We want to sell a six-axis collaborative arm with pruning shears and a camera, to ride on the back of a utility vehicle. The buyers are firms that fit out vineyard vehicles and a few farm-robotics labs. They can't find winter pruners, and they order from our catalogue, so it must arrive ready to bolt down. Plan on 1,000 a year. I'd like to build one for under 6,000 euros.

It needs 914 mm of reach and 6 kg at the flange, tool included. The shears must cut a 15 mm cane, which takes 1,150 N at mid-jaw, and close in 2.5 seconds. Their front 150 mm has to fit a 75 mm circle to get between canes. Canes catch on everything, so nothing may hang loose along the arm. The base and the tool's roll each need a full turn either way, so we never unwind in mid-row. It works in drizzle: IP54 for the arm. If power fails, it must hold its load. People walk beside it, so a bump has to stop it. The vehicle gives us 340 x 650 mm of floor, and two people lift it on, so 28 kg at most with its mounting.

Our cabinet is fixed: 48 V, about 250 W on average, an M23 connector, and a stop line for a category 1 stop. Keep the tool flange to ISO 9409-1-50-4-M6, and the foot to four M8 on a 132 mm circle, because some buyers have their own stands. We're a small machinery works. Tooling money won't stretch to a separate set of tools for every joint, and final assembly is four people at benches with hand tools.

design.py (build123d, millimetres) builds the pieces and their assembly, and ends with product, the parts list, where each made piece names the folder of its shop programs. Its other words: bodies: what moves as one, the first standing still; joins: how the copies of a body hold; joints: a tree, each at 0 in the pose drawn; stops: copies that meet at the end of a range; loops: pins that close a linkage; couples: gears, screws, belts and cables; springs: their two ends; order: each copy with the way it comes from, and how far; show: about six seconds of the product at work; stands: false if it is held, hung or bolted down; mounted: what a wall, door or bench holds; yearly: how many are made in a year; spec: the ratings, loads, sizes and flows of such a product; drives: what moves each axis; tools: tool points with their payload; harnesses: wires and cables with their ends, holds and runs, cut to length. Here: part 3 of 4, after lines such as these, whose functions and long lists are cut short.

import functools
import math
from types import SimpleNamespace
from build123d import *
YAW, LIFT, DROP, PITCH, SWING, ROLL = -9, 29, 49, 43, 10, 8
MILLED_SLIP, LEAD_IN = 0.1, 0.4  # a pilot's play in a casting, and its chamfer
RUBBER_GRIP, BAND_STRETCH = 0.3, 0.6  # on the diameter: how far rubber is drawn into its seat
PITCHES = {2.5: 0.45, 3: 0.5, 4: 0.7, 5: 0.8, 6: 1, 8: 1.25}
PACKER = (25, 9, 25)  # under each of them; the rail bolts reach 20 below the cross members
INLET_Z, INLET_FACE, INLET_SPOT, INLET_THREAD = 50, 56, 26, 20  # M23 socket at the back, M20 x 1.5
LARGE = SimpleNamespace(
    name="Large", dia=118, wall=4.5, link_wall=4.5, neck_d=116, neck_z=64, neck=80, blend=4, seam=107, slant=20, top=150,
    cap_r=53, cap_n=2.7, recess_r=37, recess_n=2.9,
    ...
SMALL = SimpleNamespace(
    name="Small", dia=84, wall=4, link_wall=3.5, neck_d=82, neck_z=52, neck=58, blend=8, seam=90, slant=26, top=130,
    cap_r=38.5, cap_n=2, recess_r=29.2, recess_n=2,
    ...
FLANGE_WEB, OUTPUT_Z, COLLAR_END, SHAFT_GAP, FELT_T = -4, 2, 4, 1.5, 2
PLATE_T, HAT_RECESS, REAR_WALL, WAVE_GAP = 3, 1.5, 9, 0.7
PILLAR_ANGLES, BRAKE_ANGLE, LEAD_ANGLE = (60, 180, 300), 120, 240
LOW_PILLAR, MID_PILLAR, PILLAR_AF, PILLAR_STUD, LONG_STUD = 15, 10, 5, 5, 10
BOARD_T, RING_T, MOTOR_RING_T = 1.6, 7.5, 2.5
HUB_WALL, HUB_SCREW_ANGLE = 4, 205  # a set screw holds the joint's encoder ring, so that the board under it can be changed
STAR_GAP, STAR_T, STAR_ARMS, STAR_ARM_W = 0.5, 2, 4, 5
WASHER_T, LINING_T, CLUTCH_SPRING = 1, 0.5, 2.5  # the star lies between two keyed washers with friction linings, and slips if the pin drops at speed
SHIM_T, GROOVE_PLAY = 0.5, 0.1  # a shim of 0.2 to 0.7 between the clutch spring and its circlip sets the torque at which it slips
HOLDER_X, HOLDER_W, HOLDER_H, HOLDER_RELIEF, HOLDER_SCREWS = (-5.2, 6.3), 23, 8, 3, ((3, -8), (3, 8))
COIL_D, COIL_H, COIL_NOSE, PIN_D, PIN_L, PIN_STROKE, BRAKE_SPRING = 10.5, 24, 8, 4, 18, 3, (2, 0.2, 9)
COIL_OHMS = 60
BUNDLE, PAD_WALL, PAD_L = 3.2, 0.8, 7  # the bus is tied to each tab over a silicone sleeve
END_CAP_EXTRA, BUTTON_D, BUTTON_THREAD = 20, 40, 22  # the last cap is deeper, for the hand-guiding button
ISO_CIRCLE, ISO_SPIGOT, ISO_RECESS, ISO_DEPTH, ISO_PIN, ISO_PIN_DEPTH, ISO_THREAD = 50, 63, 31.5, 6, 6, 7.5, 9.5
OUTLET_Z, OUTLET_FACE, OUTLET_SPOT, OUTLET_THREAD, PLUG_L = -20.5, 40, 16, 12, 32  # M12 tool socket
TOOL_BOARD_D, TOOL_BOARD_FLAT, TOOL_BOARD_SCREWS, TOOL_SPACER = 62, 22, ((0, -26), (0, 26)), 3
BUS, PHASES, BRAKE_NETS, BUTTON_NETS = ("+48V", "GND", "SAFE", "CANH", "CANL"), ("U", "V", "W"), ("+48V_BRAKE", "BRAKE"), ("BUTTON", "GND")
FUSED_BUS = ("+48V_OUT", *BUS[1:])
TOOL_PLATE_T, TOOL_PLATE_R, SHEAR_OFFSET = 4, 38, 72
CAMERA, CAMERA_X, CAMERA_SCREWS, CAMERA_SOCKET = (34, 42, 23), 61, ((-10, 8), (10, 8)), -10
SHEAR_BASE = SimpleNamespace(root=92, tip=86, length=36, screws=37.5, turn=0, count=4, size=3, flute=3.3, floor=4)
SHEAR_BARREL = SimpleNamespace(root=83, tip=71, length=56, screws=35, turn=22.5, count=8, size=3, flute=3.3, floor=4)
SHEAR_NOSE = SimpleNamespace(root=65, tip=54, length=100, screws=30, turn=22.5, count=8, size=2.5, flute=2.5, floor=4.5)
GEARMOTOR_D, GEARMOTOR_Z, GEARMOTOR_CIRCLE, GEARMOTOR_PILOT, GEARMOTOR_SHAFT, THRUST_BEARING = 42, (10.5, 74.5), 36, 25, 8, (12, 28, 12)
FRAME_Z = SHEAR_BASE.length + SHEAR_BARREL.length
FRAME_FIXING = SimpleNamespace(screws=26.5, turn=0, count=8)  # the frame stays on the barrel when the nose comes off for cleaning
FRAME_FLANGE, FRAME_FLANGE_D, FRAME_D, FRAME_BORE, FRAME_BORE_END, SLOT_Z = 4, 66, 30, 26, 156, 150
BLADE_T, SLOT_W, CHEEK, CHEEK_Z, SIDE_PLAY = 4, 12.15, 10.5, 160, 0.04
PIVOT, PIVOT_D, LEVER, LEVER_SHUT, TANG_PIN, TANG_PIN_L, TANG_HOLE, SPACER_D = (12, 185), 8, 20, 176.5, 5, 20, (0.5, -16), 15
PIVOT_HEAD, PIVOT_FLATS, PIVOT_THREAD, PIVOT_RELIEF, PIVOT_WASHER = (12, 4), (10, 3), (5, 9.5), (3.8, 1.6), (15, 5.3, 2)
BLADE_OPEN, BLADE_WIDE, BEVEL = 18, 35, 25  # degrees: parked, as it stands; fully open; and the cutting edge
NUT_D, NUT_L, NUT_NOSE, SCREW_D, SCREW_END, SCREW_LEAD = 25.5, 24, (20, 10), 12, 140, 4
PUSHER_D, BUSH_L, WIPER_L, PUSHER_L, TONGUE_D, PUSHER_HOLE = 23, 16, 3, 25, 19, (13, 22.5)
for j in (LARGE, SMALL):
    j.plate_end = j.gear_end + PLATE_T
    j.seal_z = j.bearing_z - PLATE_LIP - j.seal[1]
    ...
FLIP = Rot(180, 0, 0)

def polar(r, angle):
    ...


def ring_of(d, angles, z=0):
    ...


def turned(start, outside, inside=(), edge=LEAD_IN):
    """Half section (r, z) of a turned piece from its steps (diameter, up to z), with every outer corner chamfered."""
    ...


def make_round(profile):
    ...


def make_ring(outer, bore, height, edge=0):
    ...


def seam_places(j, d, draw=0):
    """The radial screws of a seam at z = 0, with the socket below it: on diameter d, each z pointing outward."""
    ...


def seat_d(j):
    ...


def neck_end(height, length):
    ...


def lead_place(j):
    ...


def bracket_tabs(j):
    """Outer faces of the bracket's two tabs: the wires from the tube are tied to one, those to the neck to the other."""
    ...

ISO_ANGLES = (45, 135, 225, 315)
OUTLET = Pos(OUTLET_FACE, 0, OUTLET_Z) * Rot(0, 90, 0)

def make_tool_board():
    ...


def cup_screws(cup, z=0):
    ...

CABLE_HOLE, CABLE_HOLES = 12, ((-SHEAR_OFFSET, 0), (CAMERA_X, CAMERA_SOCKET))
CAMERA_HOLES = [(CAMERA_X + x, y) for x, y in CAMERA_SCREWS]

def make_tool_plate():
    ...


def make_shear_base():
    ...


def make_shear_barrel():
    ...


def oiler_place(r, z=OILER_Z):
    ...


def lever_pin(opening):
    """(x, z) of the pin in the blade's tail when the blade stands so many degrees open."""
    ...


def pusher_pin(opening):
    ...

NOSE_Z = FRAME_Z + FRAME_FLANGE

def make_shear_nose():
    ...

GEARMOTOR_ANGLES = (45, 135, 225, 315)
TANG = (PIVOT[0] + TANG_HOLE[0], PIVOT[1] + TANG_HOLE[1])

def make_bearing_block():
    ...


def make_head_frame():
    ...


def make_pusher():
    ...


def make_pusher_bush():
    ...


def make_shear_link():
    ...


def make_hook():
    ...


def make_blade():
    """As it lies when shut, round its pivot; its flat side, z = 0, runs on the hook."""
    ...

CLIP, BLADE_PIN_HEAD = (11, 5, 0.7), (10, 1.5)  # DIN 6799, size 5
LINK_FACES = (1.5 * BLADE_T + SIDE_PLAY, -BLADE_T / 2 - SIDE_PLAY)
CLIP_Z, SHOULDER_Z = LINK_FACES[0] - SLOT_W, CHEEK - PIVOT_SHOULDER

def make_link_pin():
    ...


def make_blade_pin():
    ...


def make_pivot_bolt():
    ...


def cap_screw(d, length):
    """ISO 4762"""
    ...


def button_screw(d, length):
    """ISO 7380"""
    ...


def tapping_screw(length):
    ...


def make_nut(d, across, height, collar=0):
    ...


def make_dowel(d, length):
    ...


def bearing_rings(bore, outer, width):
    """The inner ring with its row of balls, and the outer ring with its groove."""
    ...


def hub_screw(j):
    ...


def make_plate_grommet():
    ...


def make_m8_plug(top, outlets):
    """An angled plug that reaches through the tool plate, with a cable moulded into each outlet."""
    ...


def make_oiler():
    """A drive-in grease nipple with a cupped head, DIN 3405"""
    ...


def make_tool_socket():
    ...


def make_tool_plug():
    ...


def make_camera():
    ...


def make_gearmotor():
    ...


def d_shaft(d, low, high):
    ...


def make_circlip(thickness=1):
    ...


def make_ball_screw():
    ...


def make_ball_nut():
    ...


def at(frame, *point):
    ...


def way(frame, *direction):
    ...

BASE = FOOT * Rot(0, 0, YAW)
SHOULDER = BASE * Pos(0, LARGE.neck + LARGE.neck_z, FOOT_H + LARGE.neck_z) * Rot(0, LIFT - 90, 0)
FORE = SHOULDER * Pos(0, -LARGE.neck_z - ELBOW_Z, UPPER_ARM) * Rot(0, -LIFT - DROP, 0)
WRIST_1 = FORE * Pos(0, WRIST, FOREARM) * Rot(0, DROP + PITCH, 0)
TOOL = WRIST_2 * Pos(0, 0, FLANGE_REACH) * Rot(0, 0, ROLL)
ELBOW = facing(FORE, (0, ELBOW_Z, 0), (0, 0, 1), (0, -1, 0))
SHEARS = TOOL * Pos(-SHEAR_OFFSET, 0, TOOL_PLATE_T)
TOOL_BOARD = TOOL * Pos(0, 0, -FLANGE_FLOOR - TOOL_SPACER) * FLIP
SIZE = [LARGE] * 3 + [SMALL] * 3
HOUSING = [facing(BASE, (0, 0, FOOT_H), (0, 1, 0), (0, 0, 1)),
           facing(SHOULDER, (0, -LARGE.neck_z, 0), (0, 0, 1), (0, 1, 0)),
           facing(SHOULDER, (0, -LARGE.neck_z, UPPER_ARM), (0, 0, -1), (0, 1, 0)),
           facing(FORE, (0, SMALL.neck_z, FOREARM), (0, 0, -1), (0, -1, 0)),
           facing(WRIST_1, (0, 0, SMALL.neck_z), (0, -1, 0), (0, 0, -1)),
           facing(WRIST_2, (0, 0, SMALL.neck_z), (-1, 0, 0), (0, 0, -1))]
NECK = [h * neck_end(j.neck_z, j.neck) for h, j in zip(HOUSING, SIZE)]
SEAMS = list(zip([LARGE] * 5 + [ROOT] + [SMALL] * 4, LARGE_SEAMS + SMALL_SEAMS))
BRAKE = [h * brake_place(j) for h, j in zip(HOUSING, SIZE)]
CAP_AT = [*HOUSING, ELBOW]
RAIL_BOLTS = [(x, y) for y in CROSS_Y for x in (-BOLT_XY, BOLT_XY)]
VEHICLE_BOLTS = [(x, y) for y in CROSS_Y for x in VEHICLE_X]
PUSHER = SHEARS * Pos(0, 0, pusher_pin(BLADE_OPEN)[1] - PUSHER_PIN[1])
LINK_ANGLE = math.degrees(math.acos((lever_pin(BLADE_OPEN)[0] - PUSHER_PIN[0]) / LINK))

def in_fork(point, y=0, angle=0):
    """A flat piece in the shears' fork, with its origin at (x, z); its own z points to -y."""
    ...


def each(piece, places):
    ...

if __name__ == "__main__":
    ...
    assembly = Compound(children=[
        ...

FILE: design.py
        *each(make_ring(5, 2.7, TOOL_SPACER), [TOOL_BOARD * Pos(*p, -TOOL_SPACER) for p in TOOL_BOARD_SCREWS]),  # Tool board spacer
        TOOL_BOARD * make_tool_board(),  # Tool board-1
        *each(cap_screw(2.5, 10), [TOOL_BOARD * Pos(*p, BOARD_T) for p in TOOL_BOARD_SCREWS]),  # Tool board screw
        TOOL * OUTLET * make_tool_socket(),  # Tool socket-1
        TOOL * OUTLET * make_tool_plug(),  # Tool plug-1
        TOOL * Pos(ISO_CIRCLE / 2, 0, -ISO_DEPTH) * make_round(turned(0, [(ISO_PIN, 10)], edge=0.6)),  # Flange dowel-1
        TOOL * make_tool_plate(),  # Tool plate-1
        *each(button_screw(6, 12), [TOOL * Pos(p) for p in ring_of(ISO_CIRCLE, ISO_ANGLES, TOOL_PLATE_T)]),  # Plate screw
        *each(make_plate_grommet(), [TOOL * Pos(p) for p in CABLE_HOLES]),  # Plate grommet
        TOOL * Pos(CABLE_HOLES[0]) * make_m8_plug(TOOL_PLATE_T + GEARMOTOR_Z[0], [-90]),  # Shear plug-1
        TOOL * Pos(CABLE_HOLES[1]) * make_m8_plug(TOOL_PLATE_T, [0, -90]),  # Camera plug-1
        TOOL * Pos(CAMERA_X, 0, TOOL_PLATE_T) * make_camera(),  # Camera-1
        *each(button_screw(3, 8), [TOOL * Pos(p) * FLIP for p in CAMERA_HOLES]),  # Camera screw
        SHEARS * make_shear_base(),  # Shear base-1
        *each(cap_screw(3, 8), [SHEARS * Pos(p) for p in cup_screws(SHEAR_BASE, SHEAR_BASE.floor)]),  # Shear base screw
        SHEARS * Pos(0, 0, SHEAR_BASE.length) * make_shear_barrel(),  # Shear barrel-1
        *each(tapping_screw(13), [SHEARS * Pos(p) for p in cup_screws(SHEAR_BARREL, SHEAR_BASE.length + SHEAR_BARREL.floor)]),  # Barrel screw
        SHEARS * Pos(0, 0, NOSE_Z) * make_shear_nose(),  # Shear nose-1
        *each(cap_screw(SHEAR_NOSE.size, 8), [SHEARS * Pos(p) for p in cup_screws(SHEAR_NOSE, NOSE_Z + SHEAR_NOSE.floor)]),  # Nose screw
        SHEARS * make_gearmotor(),  # Shear motor-1
        SHEARS * d_shaft(GEARMOTOR_SHAFT, GEARMOTOR_Z[1] - 10, FRAME_Z - 4),  # Shear motor shaft-1
        SHEARS * make_bearing_block(),  # Bearing block-1
        SHEARS * Pos(0, 0, FRAME_Z - THRUST_BEARING[2]) * bearing_rings(*THRUST_BEARING)[0],  # Thrust bearing inner-1
        SHEARS * Pos(0, 0, FRAME_Z - THRUST_BEARING[2]) * bearing_rings(*THRUST_BEARING)[1],  # Thrust bearing outer-1
        SHEARS * make_ball_screw(),  # Ball screw-1
        SHEARS * make_circlip(),  # Screw circlip-1
        PUSHER * make_ball_nut(),  # Ball nut-1
        PUSHER * make_pusher(),  # Pusher-1
        PUSHER * make_pusher_bush(),  # Pusher bush-1
        PUSHER * Pos(0, 0, BUSH_L) * make_ring(FRAME_BORE + RUBBER_GRIP, PUSHER_D, WIPER_L),  # Pusher wiper-1
        SHEARS * make_head_frame(),  # Head frame-1
        SHEARS * oiler_place(FRAME_D / 2) * make_oiler(),  # Grease nipple-1
        *each(cap_screw(3, 25), [SHEARS * Pos(p) for p in ring_of(GEARMOTOR_CIRCLE, GEARMOTOR_ANGLES, NOSE_Z)]),  # Frame screw
        *each(tapping_screw(13), [SHEARS * Pos(p) for p in cup_screws(FRAME_FIXING, NOSE_Z)]),  # Head screw
        *each(make_shear_link(), [in_fork(pusher_pin(BLADE_OPEN), y, LINK_ANGLE) for y in LINK_FACES]),  # Shear link
        in_fork(pusher_pin(BLADE_OPEN)) * FLIP * make_link_pin(),  # Link pin-1
        in_fork(lever_pin(BLADE_OPEN)) * FLIP * make_blade_pin(),  # Blade pin-1
        in_fork(lever_pin(BLADE_OPEN), CLIP_Z) * make_ring(*CLIP),  # Blade pin clip-1
        in_fork(PIVOT, SLOT_W / 2) * make_hook(),  # Hook-1
        in_fork(PIVOT, BLADE_T / 2, BLADE_OPEN) * make_blade(),  # Blade-1
        in_fork(PIVOT, BLADE_T - SLOT_W / 2) * make_ring(SPACER_D, PIVOT_D + MILLED_SLIP, BLADE_T),  # Blade washer-1
        in_fork(TANG, TANG_PIN_L / 2) * make_dowel(TANG_PIN, TANG_PIN_L),  # Hook pin-1
        in_fork(PIVOT) * FLIP * make_pivot_bolt(),  # Pivot bolt-1
        in_fork(PIVOT, -CHEEK) * make_ring(*PIVOT_WASHER),  # Pivot washer-1

        in_fork(PIVOT, -CHEEK - PIVOT_WASHER[2], 30) * make_nut(PIVOT_THREAD[0], 8, 4.7, 1.5),  # Pivot nut-1
    ])


# ================================================================ the product
def copies(name, count, block=0):
    """The names of one block of so many copies."""
    return [f"{name}-{block * count + i + 1}" for i in range(count)]


def several(k, name, count):
    return copies(f"{SIZE[k].name} {name}", count, k % 3)


def one(k, name):
    return several(k, name, 1)[0]


def made(name, material, finish, **more):
    return {name: {"folder": name.lower().replace(" ", "_"), "material": material, "finish": finish, **more}}


def thread(male, d, start, end, pitch=None):
    return {"male": male, "d": d, "pitch": pitch or PITCHES[d], "from": list(start), "to": list(end)}


def axial_thread(male, d, start, end, pitch=None):
    return thread(male, d, (0, 0, start), (0, 0, end), pitch)


def pillar(length, stud=PILLAR_STUD):
    return {"bought": f"hexagon spacer M3 x {length}, male-female, stud {stud}, 5 across flats", "material": "brass", "finish": "brass",
            "threads": [axial_thread(True, 3, 0, -stud), axial_thread(False, 3, length, length - 7)]}


def circlip(shaft, thickness):
    return {"bought": f"circlip for a {shaft} mm shaft, {thickness} thick", "material": "spring steel", "finish": "blackened steel"}


GREY, WHITE, BLUE = "#bcbfc4 paint", "#dedcd6 paint", "#1c2f8f plastic"
CAP_WHITE, CAP_GREY, SHEAR_GREY = "#e3e0db plastic", "#b2b6b8 plastic", "#7f8c90 plastic"
CASTING, BAR, SHEET, PIN_STEEL = "aluminium A356", "aluminium 6061-T6", "aluminium 5052-H32", "case-hardening steel 16MnCr5"
RATIO = 101  # flexspline fixed, circular spline as the output
LARGE.paint, LARGE.plastic, LARGE.rated, LARGE.peak = GREY, CAP_WHITE, 140, 204
SMALL.paint, SMALL.plastic, SMALL.rated, SMALL.peak = WHITE, CAP_GREY, 14, 36
LARGE.tube_metal, SMALL.tube_metal = (BAR, "aluminium"), ("stainless steel 304", "steel")
LARGE.reducer = "strain wave reducer, size 25, ratio 100, hollow, with crossed roller bearing"
SMALL.reducer = "strain wave reducer, size 14, ratio 100, hollow, with crossed roller bearing"
LARGE.motor = "frameless servo motor 76 x 26, 48 V, 1.8 N m rated, 5 N m peak, 3300 rpm"
SMALL.motor = "frameless servo motor 50 x 16, 48 V, 0.4 N m rated, 1.2 N m peak, 4500 rpm"
LARGE.ball, SMALL.ball = "sealed ball bearing 6806-2RS, 30 x 42 x 7", "sealed ball bearing 6803-2RS, 17 x 26 x 5"
LARGE.preload, SMALL.preload = 180, 70  # newtons of the wave washer, over the wave generator's 164 and 52 at peak torque
LARGE.nonius, SMALL.nonius = (f"magnetic nonius ring {j.ring_d}, 32 and 31 pairs of {pole} mm poles" for j, pole in ((LARGE, 2), (SMALL, 1.28)))
LARGE.thin, SMALL.thin = "ball bearing 6704-2Z, 20 x 27 x 4", "ball bearing 6701-2Z, 12 x 18 x 4"
# With friction of 0.3 to 0.45 on two dry linings, the stars are shimmed to slip at 2 to 2.5 and 0.26 to 0.34 N m, which is at least 202 and 26 N m
#   at the joints: 1.5 and 2.2 times the 131 and 12 N m of the outstretched arm with its load, and under the reducers' momentary 369 and 54 N m.
# Their springs are nested and long, so that the strip stays under 1,100 MPa and 0.2 mm of wear costs a tenth at most: turns, strip, free height and force.
LARGE.clutch, SMALL.clutch = (7, 0.25, 5.6, 205), (7, 0.12, 4.5, 46)
LARGE.grams = dict(flexspline=175, outer=470, inner=380, spline=190, cam=170, stator=500, rotor=125)
SMALL.grams = dict(flexspline=60, outer=125, inner=65, spline=52, cam=42, stator=170, rotor=38)
LINKS = ["frame", "shoulder", "upper arm", "forearm", "wrist 1", "wrist 2", "tool"]
AXES = [f"J{k + 1}" for k in range(6)]
SPEEDS = (150, 150, 190, 260, 260, 260)
# Each axis: its direction, and where it stands in its travel, counted from the upright arm.
DIRECTIONS = [way(BASE, 0, 0, 1), *[way(BASE, 0, 1, 0)] * 3, way(WRIST_1, 0, 0, 1), way(TOOL, 0, 0, 1)]
ANGLES = (YAW, LIFT - 90, -LIFT - DROP, DROP + PITCH, SWING - 90, ROLL)


def joint_pieces(j):
    n, g, (turns, strip, free, newtons) = j.name, j.grams, j.clutch

    def gear(grams, **more):
        return {"bought": j.reducer, "material": "steel", "finish": "steel", "grams": grams, **more}

    return {
        **made(f"{n} housing", CASTING, j.paint), **made(f"{n} cap", "PC-ABS", j.plastic), **made(f"{n} gasket", "foam", "#a9abad plastic"),
        **made(f"{n} face plate", "PC", j.plastic), **made(f"{n} band", "silicone", BLUE), **made(f"{n} slide ring", "PTFE", "#3a3d48 plastic"),
        **made(f"{n} output flange", BAR, "aluminium"), **made(f"{n} cable tube", *j.tube_metal), **made(f"{n} bearing plate", BAR, "aluminium"),
        **made(f"{n} motor housing", BAR, "aluminium"), **made(f"{n} rotor shaft", "alloy steel 42CrMo4", "steel"),
        **made(f"{n} brake star", "steel C45", "blackened steel"), **made(f"{n} drive board", "FR4", "green plastic"),
        **made(f"{n} cable bracket", SHEET, "aluminium"), **made(f"{n} seam gasket", "foam", "#3a3d48 plastic"),
        **made(f"{n} friction washer", "stainless steel 304", "steel"), **made(f"{n} encoder carrier", BAR, "aluminium"),
        f"{n} clutch spring": {"bought": f"nested wave spring 17-7PH {j.clutch_d} x {j.shaft_end + 0.5}, 3 waves, {turns} turns of {strip}, "
                                         f"{free} mm free, {newtons} N at {CLUTCH_SPRING} mm", "material": "spring steel", "finish": "steel"},
        f"{n} clutch circlip": circlip(j.shaft_end, j.circlip[1]),
        f"{n} clutch shim": {"bought": f"shim ring {j.shaft_end} x {j.clutch_d} x {SHIM_T}, chosen from 0.2 to 0.7", "material": "spring steel", "finish": "steel"},
        f"{n} brake lining": {"bought": f"dry friction lining {j.clutch_d} x {j.shaft_end + 1} x {LINING_T}, resin bonded, friction 0.3 to 0.45",
                              "material": "phenolic laminate", "finish": "#5a4a3a plastic"},
        f"{n} shaft snap ring": {"bought": f"snap ring SW {j.bearing[0]}, a plain circlip for a shaft, {j.snap_t} thick", "material": "spring steel", "finish": "blackened steel"},
        f"{n} plate snap ring": {"bought": f"snap ring SB {j.bearing[1]}, a plain circlip for a bore, {j.snap_t} thick", "material": "spring steel", "finish": "blackened steel"},
        **{f"{n} encoder bearing {ring}": {"bought": j.thin, "material": "steel", "finish": "steel"} for ring in ("inner", "outer")},
        f"{n} felt ring": {"bought": f"felt sealing ring {j.tube[0]} x {j.shaft_end} x {FELT_T}", "material": "felt", "finish": "white plastic"},
        f"{n} flexspline": gear(g["flexspline"]), f"{n} roller bearing outer": gear(g["outer"]), f"{n} roller bearing inner": gear(g["inner"]),
        f"{n} wave generator": gear(g["cam"]),
        f"{n} circular spline": gear(g["spline"], threads=[thread(False, j.gear_screw, (x, y, OUTPUT_Z), (x, y, j.spline_end))
                                                           for x, y, _ in ring_of(j.spline_circle, j.spline_angles)]),
        f"{n} stator": {"bought": j.motor, "material": "steel", "finish": "copper", "grams": g["stator"]},
        f"{n} magnet rotor": {"bought": j.motor, "material": "steel", "finish": "steel", "grams": g["rotor"]},
        f"{n} bearing inner": {"bought": j.ball, "material": "steel", "finish": "steel"},
        f"{n} bearing outer": {"bought": j.ball, "material": "steel", "finish": "steel"},
        f"{n} wave washer": {"bought": f"wave washer for a {j.bearing[1]} mm bearing, 2 mm free, {j.preload} N at {WAVE_GAP} mm",
                             "material": "spring steel", "finish": "blackened steel"},
        f"{n} lip seal": {"bought": f"shaft seal {j.bearing[0]} x {j.seal[0]} x {j.seal[1]}", "material": "rubber NBR", "finish": "black rubber"},
        f"{n} motor encoder ring": {"bought": f"{j.nonius} on a disc, bore {j.ring_seat}", "material": "aluminium", "finish": "blackened steel"},
        f"{n} joint encoder ring": {"bought": f"{j.nonius} on a hub, bore {j.steady[0]}", "material": "aluminium", "finish": "blackened steel",
                                    "threads": [thread(False, 3, at(hub_screw(j), 0, 0, 0), at(hub_screw(j), 0, 0, -HUB_WALL))]},
        f"{n} lead grommet": {"bought": f"sleeve grommet for a {j.lead_hole} mm hole", "material": "rubber", "finish": "black rubber"},
        f"{n} tube grommet": {"bought": f"grommet for a {j.tube[1]} mm bore", "material": "rubber", "finish": "black rubber"},
        f"{n} module screw": {"bought": f"ISO4762 M{j.gear_screw}x{j.module_length}"},
        f"{n} mount screw": {"bought": f"ISO4762 M{j.gear_screw}x{j.mount_length}"},
        f"{n} output screw": {"bought": f"ISO4762 M{j.gear_screw}x{j.output_length}"},
        f"{n} seam screw": {"bought": f"ISO10642 M{j.seam_screw}x{j.seam_length}"},
        f"{n} cap pillar": pillar(j.top_pillar, LONG_STUD)}


SHEAR_MOTOR = "brushless gear motor 42, 24 V 1.7 A, planetary 38:1, 2.4 N m, 100 rpm, with current-limiting RS485 driver and Hall sensors"
# 48 V for 50 ms gives 1,500 ampere-turns and 1.3 N across the 3 mm gap, against 0.26 N of spring; 15% of that voltage then holds the pin, with 0.9 W.
SOLENOID = f"tubular pull solenoid actuator with hardened plunger, {COIL_OHMS} ohm, 48 V pull-in pulse, 1 N at 3 mm, held at 0.9 W, nose M8 x 0.75"
BALL_SCREW = "ball screw 12 x 4 with nut and machined end, 7.9 kN dynamic, 16 kN static"
pieces = {
    **made("Cross member", "mild steel S235", "zinc steel"), **made("Rail", "mild steel S235", "zinc steel"),
    **made("Rail sleeve", "mild steel S235", "zinc steel"), **made("Cross sleeve", "mild steel S235", "zinc steel"), **made("Foot gasket", "foam", "black rubber"),
    **made("Foot", CASTING, GREY), **made("Foot cover", SHEET, "aluminium"), **made("Foot band", "silicone", BLUE),
    **made("Upper arm", CASTING, GREY), **made("Elbow", CASTING, WHITE), **made("Forearm", CASTING, WHITE),
    **made("Elbow lid", "PC-ABS", CAP_WHITE), **made("Lid gasket", "foam", CAP_WHITE), **made("End cap", "PC-ABS", CAP_GREY),
    **made("Button plate", "PC", CAP_WHITE), **made("Flange band", "silicone", BLUE), **joint_pieces(LARGE), **joint_pieces(SMALL),
    **made("Brake holder", BAR, "aluminium"), **made("Brake spring", "stainless steel 304", "steel"),
    **made("Tool flange", BAR, "#d2d0ca paint"), **made("Tool board", "FR4", "green plastic"), **made("Tool plate", BAR, "aluminium"),
    **made("Shear base", "PA6-GF30", SHEAR_GREY), **made("Shear barrel", "PA6-GF30", SHEAR_GREY), **made("Shear nose", "PA6-GF30", SHEAR_GREY),
    **made("Bearing block", BAR, "aluminium"), **made("Head frame", "aluminium 7075-T6", "aluminium"), **made("Pusher", "alloy steel 42CrMo4", "steel"),
    **made("Shear link", "alloy steel 42CrMo4", "steel"), **made("Hook", "tool steel O1", "steel"), **made("Blade", "tool steel O1", "steel"),
    **made("Pusher bush", "acetal (POM)", "white plastic"),
    **made("Link pin", PIN_STEEL, "blackened steel"), **made("Blade pin", PIN_STEEL, "blackened steel"), **made("Pivot bolt", PIN_STEEL, "blackened steel"),
    "Rail bolt": {"bought": "ISO4017 M8x90"}, "Rail nut": {"bought": "ISO7040 M8"}, "Foot bolt": {"bought": "ISO4017 M8x90"},
    "Foot nut": {"bought": "ISO7040 M8"}, "Cover screw": {"bought": "ISO7380 M3x8"}, "Cap screw": {"bought": "ISO7380 M3x8"},
    "Holder screw": {"bought": "ISO4762 M2.5x12"}, "Tool board screw": {"bought": "ISO4762 M2.5x10"}, "Plate screw": {"bought": "ISO7380 M6x12"},
    "Camera screw": {"bought": "ISO7380 M3x8"}, "Shear base screw": {"bought": "ISO4762 M3x8"}, "Barrel screw": {"bought": "TAPPING 2.9x13"},
    "Nose screw": {"bought": "ISO4762 M2.5x8"}, "Head screw": {"bought": "TAPPING 2.9x13"}, "Frame screw": {"bought": "ISO4762 M3x25"},
    "Nut washer": {"bought": "ISO7089 M8"}, "Foot dowel": {"bought": "ISO2338 6x10"}, "Seam dowel": {"bought": "ISO2338 4x8"},
    "Blade pin clip": {"bought": f"retaining clip for a {CLIP[1]} mm groove, {CLIP[2]} thick", "material": "spring steel", "finish": "blackened steel"},
    "Blade washer": {"bought": f"thrust washer {SPACER_D} x {PIVOT_D + MILLED_SLIP} x {BLADE_T}, oiled sintered bronze", "material": "bronze", "finish": "bronze"},
    "Hook pin": {"bought": f"hardened dowel pin {TANG_PIN} x {TANG_PIN_L}", "material": "steel", "finish": "steel"},
    "Screw circlip": circlip(THRUST_BEARING[0], 1),
    "Pusher wiper": {"bought": "oiled felt sealing ring 23 x 26 x 3", "material": "felt", "finish": "white plastic"},
    "Grease nipple": {"bought": "drive-in grease nipple 5, cupped, for lithium grease", "material": "steel", "finish": "zinc steel"},
    "Rating label": {"bought": "self-adhesive polyester label 58 x 74", "material": "PET", "finish": "#d4d6d8 plastic"},
    "Flange dowel": {"bought": "ISO2338 6x10"}, "Encoder screw": {"bought": "ISO4026 M3x4"}, "Pivot nut": {"bought": "ISO7040 M5"},
    "Pivot washer": {"bought": "thick plain washer {} x {} x {}, hardened".format(*PIVOT_WASHER), "material": "steel", "finish": "zinc steel"},
    "Board pillar": pillar(LOW_PILLAR), "Bracket pillar": pillar(MID_PILLAR), "End cap pillar": pillar(SMALL.top_pillar + END_CAP_EXTRA, LONG_STUD),
    "Tool board spacer": {"bought": "spacer 5 x 2.7 x 3", "material": "brass", "finish": "brass"},
    "Brake pin": {"bought": SOLENOID, "material": "steel", "finish": "steel", "grams": 1.8},
    "Brake solenoid": {"bought": SOLENOID, "material": "steel", "finish": "zinc steel", "grams": 14,
                       "threads": [axial_thread(True, COIL_NOSE, HOLDER_H, HOLDER_RELIEF + 0.2, 0.75)]},
    "Guide button": {"bought": "flat piezo push button 40, IP67, 24 V 0.2 A", "material": "aluminium", "finish": "#35363c plastic", "grams": 18,
                     "threads": [axial_thread(True, BUTTON_THREAD, 0, -12, 1)]},
    "Button nut": {"bought": "panel nut M22 x 1", "material": "brass", "finish": "steel", "threads": [axial_thread(False, BUTTON_THREAD, 0, 3, 1)]},
    "Base socket": {"bought": "M23 panel socket, 6 poles, 28 A", "material": "brass", "finish": "steel", "grams": 45,
                    "threads": [axial_thread(True, INLET_THREAD, 0, -8, 1.5)]},
    "Tool socket": {"bought": "M12 panel socket, 12 poles", "material": "brass", "finish": "steel", "grams": 10,
                    "threads": [axial_thread(True, OUTLET_THREAD, 0, -7, 1), axial_thread(True, 12, 2, 10, 1)]},
    "Tool plug": {"bought": "M12 cable plug, 12 poles", "material": "TPU", "finish": "black plastic", "grams": 14, "threads": [axial_thread(False, 12, 2.5, 10, 1)]},
    "Rail washer": {"bought": "square washer 40 x 40 x 3 for M8", "material": "steel", "finish": "zinc steel"},
    "Packer": {"bought": "spacer {} x {} x {} for M8".format(*PACKER), "material": "aluminium", "finish": "aluminium"},
    "Tab sleeve": {"bought": f"silicone sleeve 4 x {PAD_WALL}, {PAD_L} long", "material": "silicone", "finish": "black rubber"},
    "Tie mount": {"bought": "self-adhesive cable tie mount 19 x 19", "material": "PA6", "finish": "white plastic"},
    "Shear plug": {"bought": "angled M8 snap-in cable plug, 6 poles", "material": "TPU", "finish": "black plastic", "grams": 5},
    "Camera plug": {"bought": "angled M8 snap-in cable plug, 6 poles, moulded as a tap with two cable outlets", "material": "TPU", "finish": "black plastic", "grams": 5},
    "Plate grommet": {"bought": "cable grommet 12 x 9", "material": "rubber", "finish": "black rubber"},
    "Camera": {"bought": "stereo smart camera 24 V 3 W, RS485, IP65", "material": "aluminium", "finish": "#ecebe4 paint", "grams": 60,
               "threads": [thread(False, 3, (*p, 0), (*p, 5)) for p in CAMERA_SCREWS]},
    "Shear motor": {"bought": SHEAR_MOTOR, "material": "steel", "finish": "steel", "grams": 380,
                    "threads": [thread(False, 3, p, (*p[:2], p[2] - 7)) for p in ring_of(GEARMOTOR_CIRCLE, GEARMOTOR_ANGLES, GEARMOTOR_Z[1])]},
    "Shear motor shaft": {"bought": SHEAR_MOTOR, "material": "steel", "finish": "steel", "grams": 9},
    "Ball screw": {"bought": BALL_SCREW, "material": "steel", "finish": "steel", "grams": 50},
    "Ball nut": {"bought": BALL_SCREW, "material": "steel", "finish": "steel", "grams": 85, "threads": [axial_thread(True, NUT_NOSE[0], 0, NUT_NOSE[1], 1)]},
    **{f"Thrust bearing {ring}": {"bought": "double-row angular ball bearing 3001-2RS, 12 x 28 x 12", "material": "steel", "finish": "steel"}
       for ring in ("inner", "outer")}}

CAP_NAMES = [*copies("Large cap", 3), *copies("Small cap", 2), "End cap-1", "Elbow lid-1"]
FACE_NAMES = [*copies("Large face plate", 3), *copies("Small face plate", 2), "Button plate-1", "Large face plate-4"]
GASKET_NAMES = [*(one(k, "gasket") for k in range(6)), "Lid gasket-1"]
RIM_NAMES = [*(one(k, "housing") for k in range(6)), "Elbow-1"]
BAND_NAMES = ["Foot band-1", *copies("Large band", 4), *copies("Small band", 4), "Flange band-1"]
SEAM_LINKS = (0, 1, 2, 2, 3, 3, 3, 4, 5, 6)
SPIGOT_NAMES = [one(0, "output flange"), one(1, "output flange"), "Upper arm-1", "Upper arm-1", one(2, "output flange"),
                "Forearm-1", "Forearm-1", *copies("Small output flange", 3)]


def cap_pillars(k):
    return copies("End cap pillar", 3) if k == 5 else several(k, "cap pillar", 3)


def seam_screws(s):
    j = SEAMS[s][0]
    return copies(f"{j.name} seam screw", sum(other.seam_count for other, _ in SEAMS[:s + 1] if other.name == j.name))[-j.seam_count:]


def seam_dowel(s):
    return f"Seam dowel-{s + 1}"


def reducer(k):
    return [one(k, name) for name in ("flexspline", "roller bearing outer", "roller bearing inner", "circular spline", "wave generator")]


# ---------------------------------------------------------------- bodies, joins and joints
bodies = {name: [] for name in LINKS}
bodies["frame"] += ["Foot-1"]
bodies["shoulder"] += ["Rating label-1"]
bodies["upper arm"] += ["Upper arm-1"]
bodies["forearm"] += ["Elbow-1", "Forearm-1"]
bodies["wrist 2"] += ["Guide button-1", "Button nut-1"]
bodies["tool"] += ["Tool flange-1", "Tool board-1", "Tool socket-1", "Tool plug-1", "Flange dowel-1", "Tool plate-1", "Camera-1", "Shear base-1",
                   "Shear barrel-1", "Shear nose-1", "Shear motor-1", "Bearing block-1", "Thrust bearing outer-1", "Head frame-1", "Hook-1",
                   "Hook pin-1", "Pivot bolt-1", "Pivot washer-1", "Pivot nut-1", "Blade washer-1", "Grease nipple-1", "Shear plug-1", "Camera plug-1",
                   *copies("Head screw", FRAME_FIXING.count), *copies("Tool board spacer", 2), *copies("Tool board screw", 2),
                   *copies("Plate screw", 4), *copies("Plate grommet", 2), *copies("Camera screw", 2), *copies("Frame screw", 4),
                   *copies("Shear base screw", SHEAR_BASE.count), *copies("Barrel screw", SHEAR_BARREL.count), *copies("Nose screw", SHEAR_NOSE.count)]
joins = [["Forearm-1", "Elbow-1", "glue"], ["Foot gasket-1", "Foot cover-1", "glue"], ["Screw circlip-1", "Ball screw-1", "snap"],
         ["Tie mount-1", "Foot cover-1", "glue"], ["Flange dowel-1", "Tool plate-1", "press"], ["Hook pin-1", "Head frame-1", "press"],
         ["Thrust bearing inner-1", "Ball screw-1", "press"], ["Pusher bush-1", "Pusher-1", "press"], ["Grease nipple-1", "Head frame-1", "press"],
         ["Blade pin clip-1", "Blade pin-1", "snap"], ["Shear plug-1", "Shear motor-1", "snap"], ["Camera plug-1", "Camera-1", "snap"],
         ["Rating label-1", "Large housing-1", "glue"], *([pin, "Foot-1", "press"] for pin in copies("Foot dowel", 2)),
         *([name, f"Cross member-{i // 2 + 1}", "glue"] for names in (copies("Cross sleeve", 4, 1), copies("Packer", 4)) for i, name in enumerate(names)),
         *(["Link pin-1", link, "press"] for link in copies("Shear link", 2)), *([g, "Tool plate-1", "press"] for g in copies("Plate grommet", 2))]
joints, couples, drives, stops, springs = [], [], [], [], []

for s, link in enumerate(SEAM_LINKS):
    bodies[LINKS[link]] += [BAND_NAMES[s], seam_dowel(s), *seam_screws(s)]
    joins += [[seam_dowel(s), SPIGOT_NAMES[s], "press"]]
for k, link in enumerate((1, 2, 2, 3, 4, 5, 3)):
    bodies[LINKS[link]] += [CAP_NAMES[k], FACE_NAMES[k], GASKET_NAMES[k], *copies("Cap screw", 3, k)]
    joins += [[FACE_NAMES[k], CAP_NAMES[k], "glue"], [GASKET_NAMES[k], RIM_NAMES[k], "glue"]]

for k, j in enumerate(SIZE):
    # J1 and J2 turn with their own housings; the other four turn their output flanges.
    case, output = (LINKS[k + 1], LINKS[k]) if k < 2 else (LINKS[k], LINKS[k + 1])
    axis, rotor, brake, star = AXES[k], f"{AXES[k]} rotor", f"{AXES[k]} brake", f"{AXES[k]} star"
    pin, coil, spring = f"Brake pin-{k + 1}", f"Brake solenoid-{k + 1}", f"Brake spring-{k + 1}"
    bodies[case] += [*(one(k, name) for name in ("housing", "motor housing", "bearing plate", "flexspline", "roller bearing outer", "stator",
                                                 "wave washer", "lip seal", "lead grommet", "drive board", "encoder bearing outer", "encoder carrier",
                                                 "cable bracket", "plate snap ring")), *copies("Tab sleeve", 2, k),
                     *several(k, "bearing outer", 2), *several(k, "module screw", len(j.module_angles)), *several(k, "mount screw", len(j.mount_angles)),
                     f"Brake holder-{k + 1}", coil, spring, *copies("Holder screw", 2, k),
                     *copies("Board pillar", 3, k), *copies("Bracket pillar", 3, k), *cap_pillars(k)]
    bodies[output] += [*(one(k, name) for name in ("output flange", "cable tube", "circular spline", "roller bearing inner", "joint encoder ring",
                                                   "encoder bearing inner", "slide ring", "seam gasket", "felt ring")), f"Encoder screw-{k + 1}",
                       *several(k, "output screw", j.spline_holes), *several(k, "tube grommet", 2)]
    bodies[rotor] = [*(one(k, name) for name in ("rotor shaft", "magnet rotor", "wave generator", "shaft snap ring", "clutch spring", "clutch shim",
                                                 "clutch circlip", "motor encoder ring")),
                     *several(k, "bearing inner", 2), *several(k, "friction washer", 2), *several(k, "brake lining", 2)]
    bodies[brake], bodies[star] = [pin], [one(k, "brake star")]
    shaft, tube = one(k, "rotor shaft"), one(k, "cable tube")
    joins += [[one(k, "stator"), one(k, "motor housing"), "glue"], [one(k, "magnet rotor"), shaft, "glue"], [one(k, "wave generator"), shaft, "press"],
              [one(k, "motor encoder ring"), shaft, "glue"], [tube, one(k, "output flange"), "glue"], [one(k, "lead grommet"), one(k, "motor housing"), "press"],
              [one(k, "lip seal"), one(k, "bearing plate"), "press"], *([ring, shaft, "press"] for ring in several(k, "bearing inner", 2)),
              [several(k, "bearing outer", 2)[0], one(k, "bearing plate"), "glue"], [one(k, "plate snap ring"), one(k, "bearing plate"), "snap"],
              [one(k, "shaft snap ring"), shaft, "snap"], [one(k, "clutch circlip"), shaft, "snap"],
              *([lining, washer, "glue"] for lining, washer in zip(several(k, "brake lining", 2), several(k, "friction washer", 2))),
              [one(k, "encoder bearing outer"), one(k, "encoder carrier"), "press"],
              *([sleeve, one(k, "cable bracket"), "press"] for sleeve in copies("Tab sleeve", 2, k)),
              *([grommet, tube, "press"] for grommet in several(k, "tube grommet", 2))]
    centre = at(HOUSING[k], 0, 0, (j.ring_z + j.hat_z) / 2)
    joints += [{"name": axis, "type": "hinge", "on": LINKS[k], "moves": LINKS[k + 1], "at": centre, "axis": DIRECTIONS[k],
                "range": [-360 - ANGLES[k], 360 - ANGLES[k]]},  # the joint's own travel; the controller keeps the arm off itself and its rails
               {"name": rotor, "type": "hinge", "on": case, "moves": rotor, "at": centre, "axis": DIRECTIONS[k]},
               {"name": star, "type": "hinge", "on": rotor, "moves": star, "at": at(HOUSING[k], 0, 0, j.star + STAR_T / 2), "axis": DIRECTIONS[k],
                "holds_by": [several(k, "brake lining", 2)[1], one(k, "brake star")]},
               {"name": brake, "type": "slide", "on": case, "moves": brake, "at": at(BRAKE[k], 0, 0, HOLDER_H), "axis": way(BRAKE[k], 0, 0, -1),
                "range": [0, PIN_STROKE]}]
    couples += [{"follows": rotor, "drive": axis, "ratio": -RATIO if k < 2 else RATIO, "unit": True,
                 "between": [one(k, "wave generator"), one(k, "flexspline" if k < 2 else "circular spline")]}]
    drives += [{"joint": axis, "by": [one(k, "stator"), one(k, "magnet rotor")], "rated": j.rated, "peak": j.peak, "speed": SPEEDS[k], "brake": True},
               {"joint": brake, "by": [coil, pin], "rated": 1, "peak": 1.3, "speed": 100}]
    stops += [{"joint": brake, "at": 0, "between": [pin, coil]}, {"joint": brake, "at": PIN_STROKE, "between": [pin, one(k, "motor housing")]}]
    springs += [{"copy": spring, "from": [case, at(BRAKE[k], 0, 0, PIN_STROKE + PIN_L + BRAKE_SPRING[2])], "to": [brake, at(BRAKE[k], 0, 0, PIN_STROKE + PIN_L)]}]

# The shears: 2.4 N m on a lead of 4 pushes 3,000 N; over the 20 mm lever, less friction, that is 1,900 N on a cane 28 mm from the pivot,
#   and 1,230 N at mid-jaw, 43 mm. At that force the ball screw lasts 6 million cuts, the blade bears 470 MPa in its neck, and its eyes
#   94 and 111 MPa. The nipple feeds ball nut and bush with lithium grease; the three pins get theirs daily, through the nose's far side.
STROKE = [round(pusher_pin(opening)[1] - pusher_pin(BLADE_OPEN)[1], 2) for opening in (BLADE_WIDE, 0)]
ALONG, ACROSS = way(SHEARS, 0, 0, 1), way(SHEARS, 0, 1, 0)
bodies |= {"shear screw": ["Ball screw-1", "Shear motor shaft-1", "Thrust bearing inner-1", "Screw circlip-1"],
           "pusher": ["Pusher-1", "Ball nut-1", "Pusher bush-1", "Pusher wiper-1"],
           "shear link": [*copies("Shear link", 2), "Link pin-1", "Blade pin-1", "Blade pin clip-1"], "blade": ["Blade-1"]}
joints += [{"name": "cut", "type": "slide", "on": "tool", "moves": "pusher", "at": at(PUSHER, 0, 0, 0), "axis": ALONG, "range": STROKE},
           {"name": "shear screw", "type": "hinge", "on": "tool", "moves": "shear screw", "at": at(SHEARS, 0, 0, FRAME_Z), "axis": ALONG},
           {"name": "shear link", "type": "hinge", "on": "pusher", "moves": "shear link", "at": at(in_fork(pusher_pin(BLADE_OPEN)), 0, 0, 0), "axis": ACROSS},
           {"name": "blade", "type": "hinge", "on": "tool", "moves": "blade", "at": at(in_fork(PIVOT), 0, 0, 0), "axis": ACROSS}]
couples += [{"follows": "shear screw", "drive": "cut", "ratio": -360 / SCREW_LEAD, "between": ["Ball screw-1", "Ball nut-1"], "unit": True}]
drives += [{"joint": "cut", "by": ["Shear motor-1", "Shear motor shaft-1"], "rated": 3000, "peak": 3300, "speed": 6.6}]


# ---------------------------------------------------------------- order of assembly
def put(names, side=None, travel=20):
    step = {"put": [names] if isinstance(names, str) else names}
    return {**step, "from": side, "travel": travel} if side else step


def put_dowels(spigot):
    return [put(seam_dowel(s), way(SEAMS[s][1], 1, 0, 0), 10) for s, name in enumerate(SPIGOT_NAMES) if name == spigot]


def build_joint(k):
    j, n, washers, linings = SIZE[k], k + 1, several(k, "friction washer", 2), several(k, "brake lining", 2)
    front, rear = way(HOUSING[k], 0, 0, -1), way(HOUSING[k], 0, 0, 1)
    front_bearing, rear_bearing = map(list, zip(several(k, "bearing inner", 2), several(k, "bearing outer", 2)))
    return [
        {"group": f"plate {n}", "steps": [put(one(k, "bearing plate")), put(front_bearing, rear), put(one(k, "plate snap ring"), rear)]},
        {"group": f"rotor {n}", "steps": [  # a sleeve presses the front bearing on by its inner ring, through the seal's empty seat
            put(one(k, "rotor shaft")), put(one(k, "magnet rotor"), front, 90), put(rear_bearing, rear, 40),
            put(f"@plate {n}", front, 60), put(one(k, "shaft snap ring"), front, 50), put(one(k, "lip seal"), front, 50)]},
        {"group": f"front washer {n}", "steps": [put(washers[0]), put(linings[0], rear)]},
        {"group": f"rear washer {n}", "steps": [put(washers[1]), put(linings[1], front)]},
        {"group": f"module {n}", "steps": [
            put(one(k, "motor housing")), put(one(k, "lead grommet"), way(HOUSING[k] * lead_place(j), 0, 0, 1)),
            put(one(k, "stator"), front, 60), put(one(k, "wave washer"), front, 70), put(f"@rotor {n}", front, 90), put(reducer(k), front, 50),
            put(several(k, "module screw", len(j.module_angles)), front, 60), put(f"@front washer {n}", rear), put(one(k, "brake star"), rear),
            put(f"@rear washer {n}", rear), put(one(k, "clutch spring"), rear), put(one(k, "clutch shim"), rear), put(one(k, "clutch circlip"), rear),
            put(one(k, "motor encoder ring"), rear)]},
        {"group": f"brake {n}", "steps": [put(f"Brake solenoid-{n}"), put(f"Brake spring-{n}", front, 30), put(f"Brake pin-{n}", front, 30)]},
        {"group": f"output {n}", "steps": [put(one(k, "output flange")), put(one(k, "cable tube"), rear), put(one(k, "felt ring"), rear, 130)]},
        {"group": f"encoder {n}", "steps": [put(one(k, "joint encoder ring")), put(f"Encoder screw-{n}", way(HOUSING[k] * hub_screw(j), 0, 0, 1), 8)]},
        {"group": f"carrier {n}", "steps": [put(one(k, "encoder carrier")), put([one(k, "encoder bearing inner"), one(k, "encoder bearing outer")], front)]},
        {"group": f"joint {n}", "steps": [
            put(one(k, "housing")), put(f"@module {n}", front, 120), put(several(k, "mount screw", len(j.mount_angles)), front, 70),
            put(f"@output {n}", front, 140), put(several(k, "output screw", j.spline_holes), front, 30),
            put(f"Brake holder-{n}", rear, 60), put(copies("Holder screw", 2, k), rear, 60), put(f"@brake {n}", rear, 60),
            put(copies("Board pillar", 3, k), rear, 60), put(one(k, "drive board"), rear, 50), put(f"@encoder {n}", rear, 40),
            put(several(k, "tube grommet", 2)[0], front), put(several(k, "tube grommet", 2)[1], rear, 40),
            put(copies("Bracket pillar", 3, k), rear, 50), put(f"@carrier {n}", rear, 30), put(one(k, "cable bracket"), rear, 30), put(copies("Tab sleeve", 2, k), rear),
            put(cap_pillars(k), rear, 30), put(one(k, "slide ring"), front), put(one(k, "seam gasket"), front), *put_dowels(one(k, "output flange"))]}]


def close_seam(s):
    """Its radial screws, then the band."""
    j, seam = SEAMS[s]
    return [*(put(name, way(seam * place, 0, 0, 1), 14) for name, place in zip(seam_screws(s), seam_places(j, seat_d(j)))),
            {"put": [BAND_NAMES[s]], "in_place": "threaded"}]  # it is slipped on before the seam closes, and now rolled into its seat


def close_cap(k):
    out = way(CAP_AT[k], 0, 0, 1)
    return [put(GASKET_NAMES[k], out, 90), put("@end cap" if k == 5 else CAP_NAMES[k], out, 90), put(copies("Cap screw", 3, k), out), put(FACE_NAMES[k], out)]


ABOVE, BELOW, BACK, NEAR = [0, 0, 1], [0, 0, -1], way(SHEARS, 0, 0, -1), way(SHEARS, 0, -1, 0)
order = [
    put(copies("Cross member", 2)), *(put(name, [math.copysign(1, x), 0, 0], 140) for name, (x, _) in zip(copies("Cross sleeve", 8), RAIL_BOLTS + VEHICLE_BOLTS)),
    put(copies("Packer", 4), BELOW, 30),
    put(copies("Rail", 2), ABOVE), put(copies("Rail sleeve", 6), [0, -1, 0], 300),  # a rod pushes each in, and a drift lines it up with its holes
    put(copies("Rail washer", 2), ABOVE), put(copies("Rail bolt", 4), ABOVE, 100),
    {"group": "foot", "steps": [put("Foot-1"), put(copies("Foot dowel", 2), BELOW), put("Base socket-1", [0, 1, 0], 40), put("Foot gasket-1", BELOW),
                                put("Foot cover-1", BELOW), put(copies("Cover screw", 4), BELOW), put("Tie mount-1", ABOVE, 90)]},
    put("@foot", ABOVE), put(copies("Foot bolt", 4), BELOW, 100), put(copies("Nut washer", 4, 1), ABOVE, 80), put(copies("Foot nut", 4), ABOVE, 80),
    put(copies("Nut washer", 4), BELOW, 30), put(copies("Rail nut", 4), BELOW, 30),  # the rails lie loose until the foot has placed them
    *({"group": name.lower(), "steps": [put(f"{name}-1"), *put_dowels(f"{name}-1")]} for name in ("Upper arm", "Forearm")),
    *(step for k in range(6) for step in build_joint(k)),
    put("@joint 1", ABOVE, 30), *close_seam(0), put("Rating label-1", way(HOUSING[0], -1, 0, 0)),
    put("@joint 2", way(NECK[0], 0, 0, 1), 30), *close_seam(1),
    put("@upper arm", way(SHOULDER, 0, 0, 1), 30), *close_seam(2),
    put("@joint 3", way(SHOULDER, 0, 0, 1), 30), *close_seam(3),
    put("Elbow-1", way(ELBOW, 0, 0, 1), 30), *close_seam(4),
    put("@forearm", way(FORE, 0, 0, 1), 30), *close_seam(5),
    put("@joint 4", way(FORE, 0, 0, 1), 30), *close_seam(6),
    put("@joint 5", way(NECK[4], 0, 0, -1), 30), *close_seam(7),
    put("@joint 6", way(NECK[5], 0, 0, -1), 30), *close_seam(8),
    {"group": "flange", "steps": [put("Tool flange-1"), put("Tool socket-1", way(TOOL, 1, 0, 0)), put(copies("Tool board spacer", 2), BACK, 30),
                                  put("Tool board-1", BACK, 30), put(copies("Tool board screw", 2), BACK, 40)]},
    put("@flange", ALONG, 30), *close_seam(9),
    {"group": "end cap", "steps": [put("End cap-1"), put("Guide button-1", BACK), put("Button nut-1", ALONG, 90)]},
    *(step for k in range(7) for step in close_cap(k)),
    {"group": "pusher", "steps": [put("Pusher-1"), put("Pusher wiper-1", BACK, 30), put("Pusher bush-1", BACK)]},
    {"group": "shear drive", "steps": [put(["Ball screw-1", "Ball nut-1"]), put(["Thrust bearing inner-1", "Thrust bearing outer-1"], BACK), put("Screw circlip-1", BACK),
                                       put("@pusher", ALONG, 30), put("Bearing block-1", BACK, 30), put(["Shear motor-1", "Shear motor shaft-1"], BACK)]},
    {"group": "shear head", "steps": [
        put("Head frame-1"), put("Grease nipple-1", NEAR), put("@shear drive", BACK, 110),
        *({"put": [name], "path": [[28 * v for v in ALONG], [40 * v for v in way(SHEARS, *polar(1, a), 0)]]}
          for name, a in zip(copies("Frame screw", 4), GEARMOTOR_ANGLES)),
        put(copies("Shear link", 2), ALONG, 50), put("Link pin-1", ACROSS, 30),
        put("Hook-1", ALONG, 40), put("Hook pin-1", ACROSS, 30), put("Blade-1", ALONG, 80), put("Blade washer-1", way(SHEARS, 1, 0, 0)),
        put("Pivot bolt-1", ACROSS, 35), put("Pivot washer-1", NEAR), put("Pivot nut-1", NEAR),
        put("Blade pin-1", ACROSS), put("Blade pin clip-1", way(SHEARS, -1, 0, 0))]},
    {"group": "shears", "steps": [
        put("Tool plate-1"), put("Flange dowel-1", BACK), put(copies("Plate grommet", 2), BACK), put("Camera-1", ALONG), put(copies("Camera screw", 2), BACK),
        put("Shear base-1", ALONG), put(copies("Shear base screw", SHEAR_BASE.count), ALONG, 50),
        put("Shear barrel-1", ALONG), put(copies("Barrel screw", SHEAR_BARREL.count), ALONG, 80),
        put("@shear head", ALONG, 100), put(copies("Head screw", FRAME_FIXING.count), ALONG, 40),
        put("Shear nose-1", ALONG, 160), put(copies("Nose screw", SHEAR_NOSE.count), ALONG, 130), put(["Shear plug-1", "Camera plug-1"], BACK)]},
    put("@shears", ALONG, 30), put(copies("Plate screw", 4), ALONG, 30), put("Tool plug-1", way(TOOL, 1, 0, 0), 40)]


# ---------------------------------------------------------------- wiring
# 48 V, 5.2 A on average and 15 A at peaks, comes from the controller's cabinet through the base socket; the cabinet holds the braking shunt,
#   a 6.3 A slow fuse for the AWG20 bus and its contacts of 8.5 A or more as far as the wrist, and the main contactor.
# Each wrist board passes the bus on through a 4 A fuse of its own, for the AWG24 wires and 5 A plugs beyond it.
#   Its inlet J2 is a Micro-Fit and its fused outlet J1 a Nano-Fit, so the two leads can't be swapped; a large board's two sockets are wired alike.
# A drive that is cut off from the shunt shorts its motor when the bus reaches 56 V, and so feeds no more back; the clamps take what is left.
# SAFE is a second 48 V line, behind a contact of the stop button and a 0.5 A fuse. When it opens, every joint brakes with its motor, 0.35 s from
#   full speed, and the tool's 24 V goes off: stop category 1. After 0.5 to 0.7 s a timer on each board kills the bridge and drops the pin,
#   whatever the processor does, and after 1 s the contactor opens. The cabinet tests SAFE for a short to the bus with gaps of 1 ms;
#   a capacitor at the tool converter's enable pin bridges these, and lets it go off 9 ms after a real stop.
# These three and a twisted CAN pair, 15 mm to the lay, chain from board to board: Base, Shoulder, Upper arm, Forearm, Wrist 1, Wrist 2, Flange.
#   They are fine-stranded and insulated with PTFE, and slide in a loose braid between a tie on each side of the joint. The stretch on the axis,
#   146 mm or more in the large joints and 123 in the small, takes a whole turn: 2,470 and 2,930 degrees a metre, where the wires bear 2,550 and 3,440.
# Each drive board makes 12 V (gate drivers), 5 V (encoders) and 3.3 V. Its bridge feeds the motor through J3 (Motor n),
#   10.5 A and 15 A at peaks in the large joints, 3 A and 4 A in the small; Q7 and Q8 lift the brake through J4 (Brake n), one joint after the other.
#   Both encoders are read by chips on the board itself. The guiding button is an input of the last board, J5 (Button).
# The tool board makes 24 V 2 A, with a 1.5 A fuse in each of its two pairs; that and RS485 reach the camera and go on to the shears' own driver
#   (Tool socket, Tool cable, Shear cable). The camera finds the canes itself, and sends only the places to cut.
BUS_WIRES, PHASE_COLOURS = ("red", "black", "orange", "twisted pair white", "twisted pair blue"), ("yellow", "green", "blue")
TOOL_COLOURS = ("brown", "blue", "white", "green", "pink", "yellow", "black", "grey", "red", "violet", "brown", "blue")
LARGE.motor_top, LARGE.phase_wire, LARGE.lead_spread = 24, "AWG16", 1.7
SMALL.motor_top, SMALL.phase_wire, SMALL.lead_spread = 18, "AWG22", 1.1
LARGE.loops, SMALL.loops = dict(tube=54, neck=40, motor=98, brake=42), dict(tube=46, neck=34, motor=78, brake=37)  # free lengths under the cap
TIE_BELOW, TIE_ABOVE = 2.5, 2  # a bus tie lies this far below the top of the bracket's tab, or above its mount at the arm's two ends


def on_board(k, ref):
    return {"board": one(k, "drive board"), "ref": ref}


def bus_side(k, side, **contacts):
    """Plug, tie and way of the bus at a joint: from the board over the bracket, and out through its tube or its neck."""
    j, h = SIZE[k], HOUSING[k]
    (x, y), top = j.bus_plug, j.bracket + j.tab
    if side == "tube":
        ref, tie, onward = "J1", 0, [(0, 0, j.board), (0, 0, j.shelf), (0, 0, FLANGE_WEB - 3)]
    else:
        ref, tie, y = "J2", j.board_flat + bracket_tabs(j)[0], -y
        onward = [(tie + 1.5, 0, j.board), (j.case_d / 2 + 7, 0, j.neck_z + 12), (j.neck - 12, 0, j.neck_z)]
    return SimpleNamespace(end={**on_board(k, ref), "fitted_in_place": side == "tube", "keyed": "a marker sleeve names its socket", **contacts},
                           hold={"tie": one(k, "cable bracket"), "at": at(h, tie, 0, j.bracket + j.tab - TIE_BELOW), "along": way(h, 0, 0, 1)},
                           loop=[at(h, x, y, top + 3), at(h, (x + tie) / 2, y / 2, top + 8), at(h, tie, 0, top + 3)],
                           nets=(f"{FUSED_BUS[0]}>{BUS[0]}", *BUS[1:]) if j is SMALL else BUS, length=j.loops[side], onward=[at(h, *p) for p in onward])

def bus(name, after, near, far, length, size, amps, between=()):
    """From a joint's board to the next one, or to an end of the arm."""
    return {"name": name, "after": after, "ends": {"a": near.end, "b": far.end}, "holds": {"ta": near.hold, "tb": far.hold},
            "runs": [["a", near.length, *near.loop, "ta"], {"via": ["ta", length, *near.onward, *between, *far.onward[::-1], "tb"], "cover": "braid"},
                     ["tb", far.length, *far.loop[::-1], "b"]],
            "wires": [[net, f"a.{pin}", f"b.{pin}", f"{size if pin < 3 else 'AWG26'} PTFE flex {wire}", load]
                      for pin, (net, wire, load) in enumerate(zip(near.nets, BUS_WIRES, (amps, amps, 0.15, 0.05, 0.05)), 1)]}


def leads(copy, frame, r, count, turn=0, **more):
    """Wires that come out of a unit along the frame's z, on a circle."""
    return {"on": copy, "by": "lead", "at": at(frame, 0, 0, 0), "out": way(frame, 0, 0, 1),
            "pins": {str(n + 1): at(frame, *polar(r, turn + 360 * n / count), 0) for n in range(count)}, **more}


def pigtail(name, after, a, b, length, points, nets, sizes, amps):
    return {"name": name, "after": after, "ends": {"a": a, "b": b}, "runs": [["a", length, *points, "b"]],
            "wires": [[net, f"a.{pin}", f"b.{pin}", size, load] for pin, (net, size, load) in enumerate(zip(nets, sizes, amps), 1)]}


def motor_leads(k):
    j, h = SIZE[k], HOUSING[k] * Rot(0, 0, LEAD_ANGLE)
    lane, top = (j.board_d + j.dia) / 4 - j.wall / 2, j.board + j.motor_top
    start = leads(one(k, "stator"), h * neck_end(j.lead_z, j.stator_d / 2 - 1.6), j.lead_spread, 3, 180)
    points = [(j.case_d / 2 + 1, 0, j.lead_z), (lane, 0, j.lead_z + 9), (lane, 0, j.board), (lane - 1, 0, top), ((lane + j.motor_plug) / 2, 0, top + 8)]
    plug = {**on_board(k, "J3"), "fitted_in_place": True, "after": one(k, "drive board")}
    return pigtail(f"Motor {k + 1}", one(k, "stator"), start, plug, j.loops["motor"],
                   [at(h, *p) for p in points], PHASES, [f"{j.phase_wire} silicone {colour}" for colour in PHASE_COLOURS], [j.amps] * 3)


def brake_leads(k):
    j, top = SIZE[k], BRAKE[k] * Pos(0, 0, HOLDER_H + COIL_H)
    over = at(HOUSING[k], *polar(*j.brake_plug), j.rear + HOLDER_H + COIL_H + 5)
    return pigtail(f"Brake {k + 1}", one(k, "drive board"), leads(f"Brake solenoid-{k + 1}", top, 0.8, 2), on_board(k, "J4"), j.loops["brake"],
                   [at(top, 0, 0, 6), over], BRAKE_NETS, ["AWG26 silicone red", "AWG26 silicone black"], [0.13] * 2)
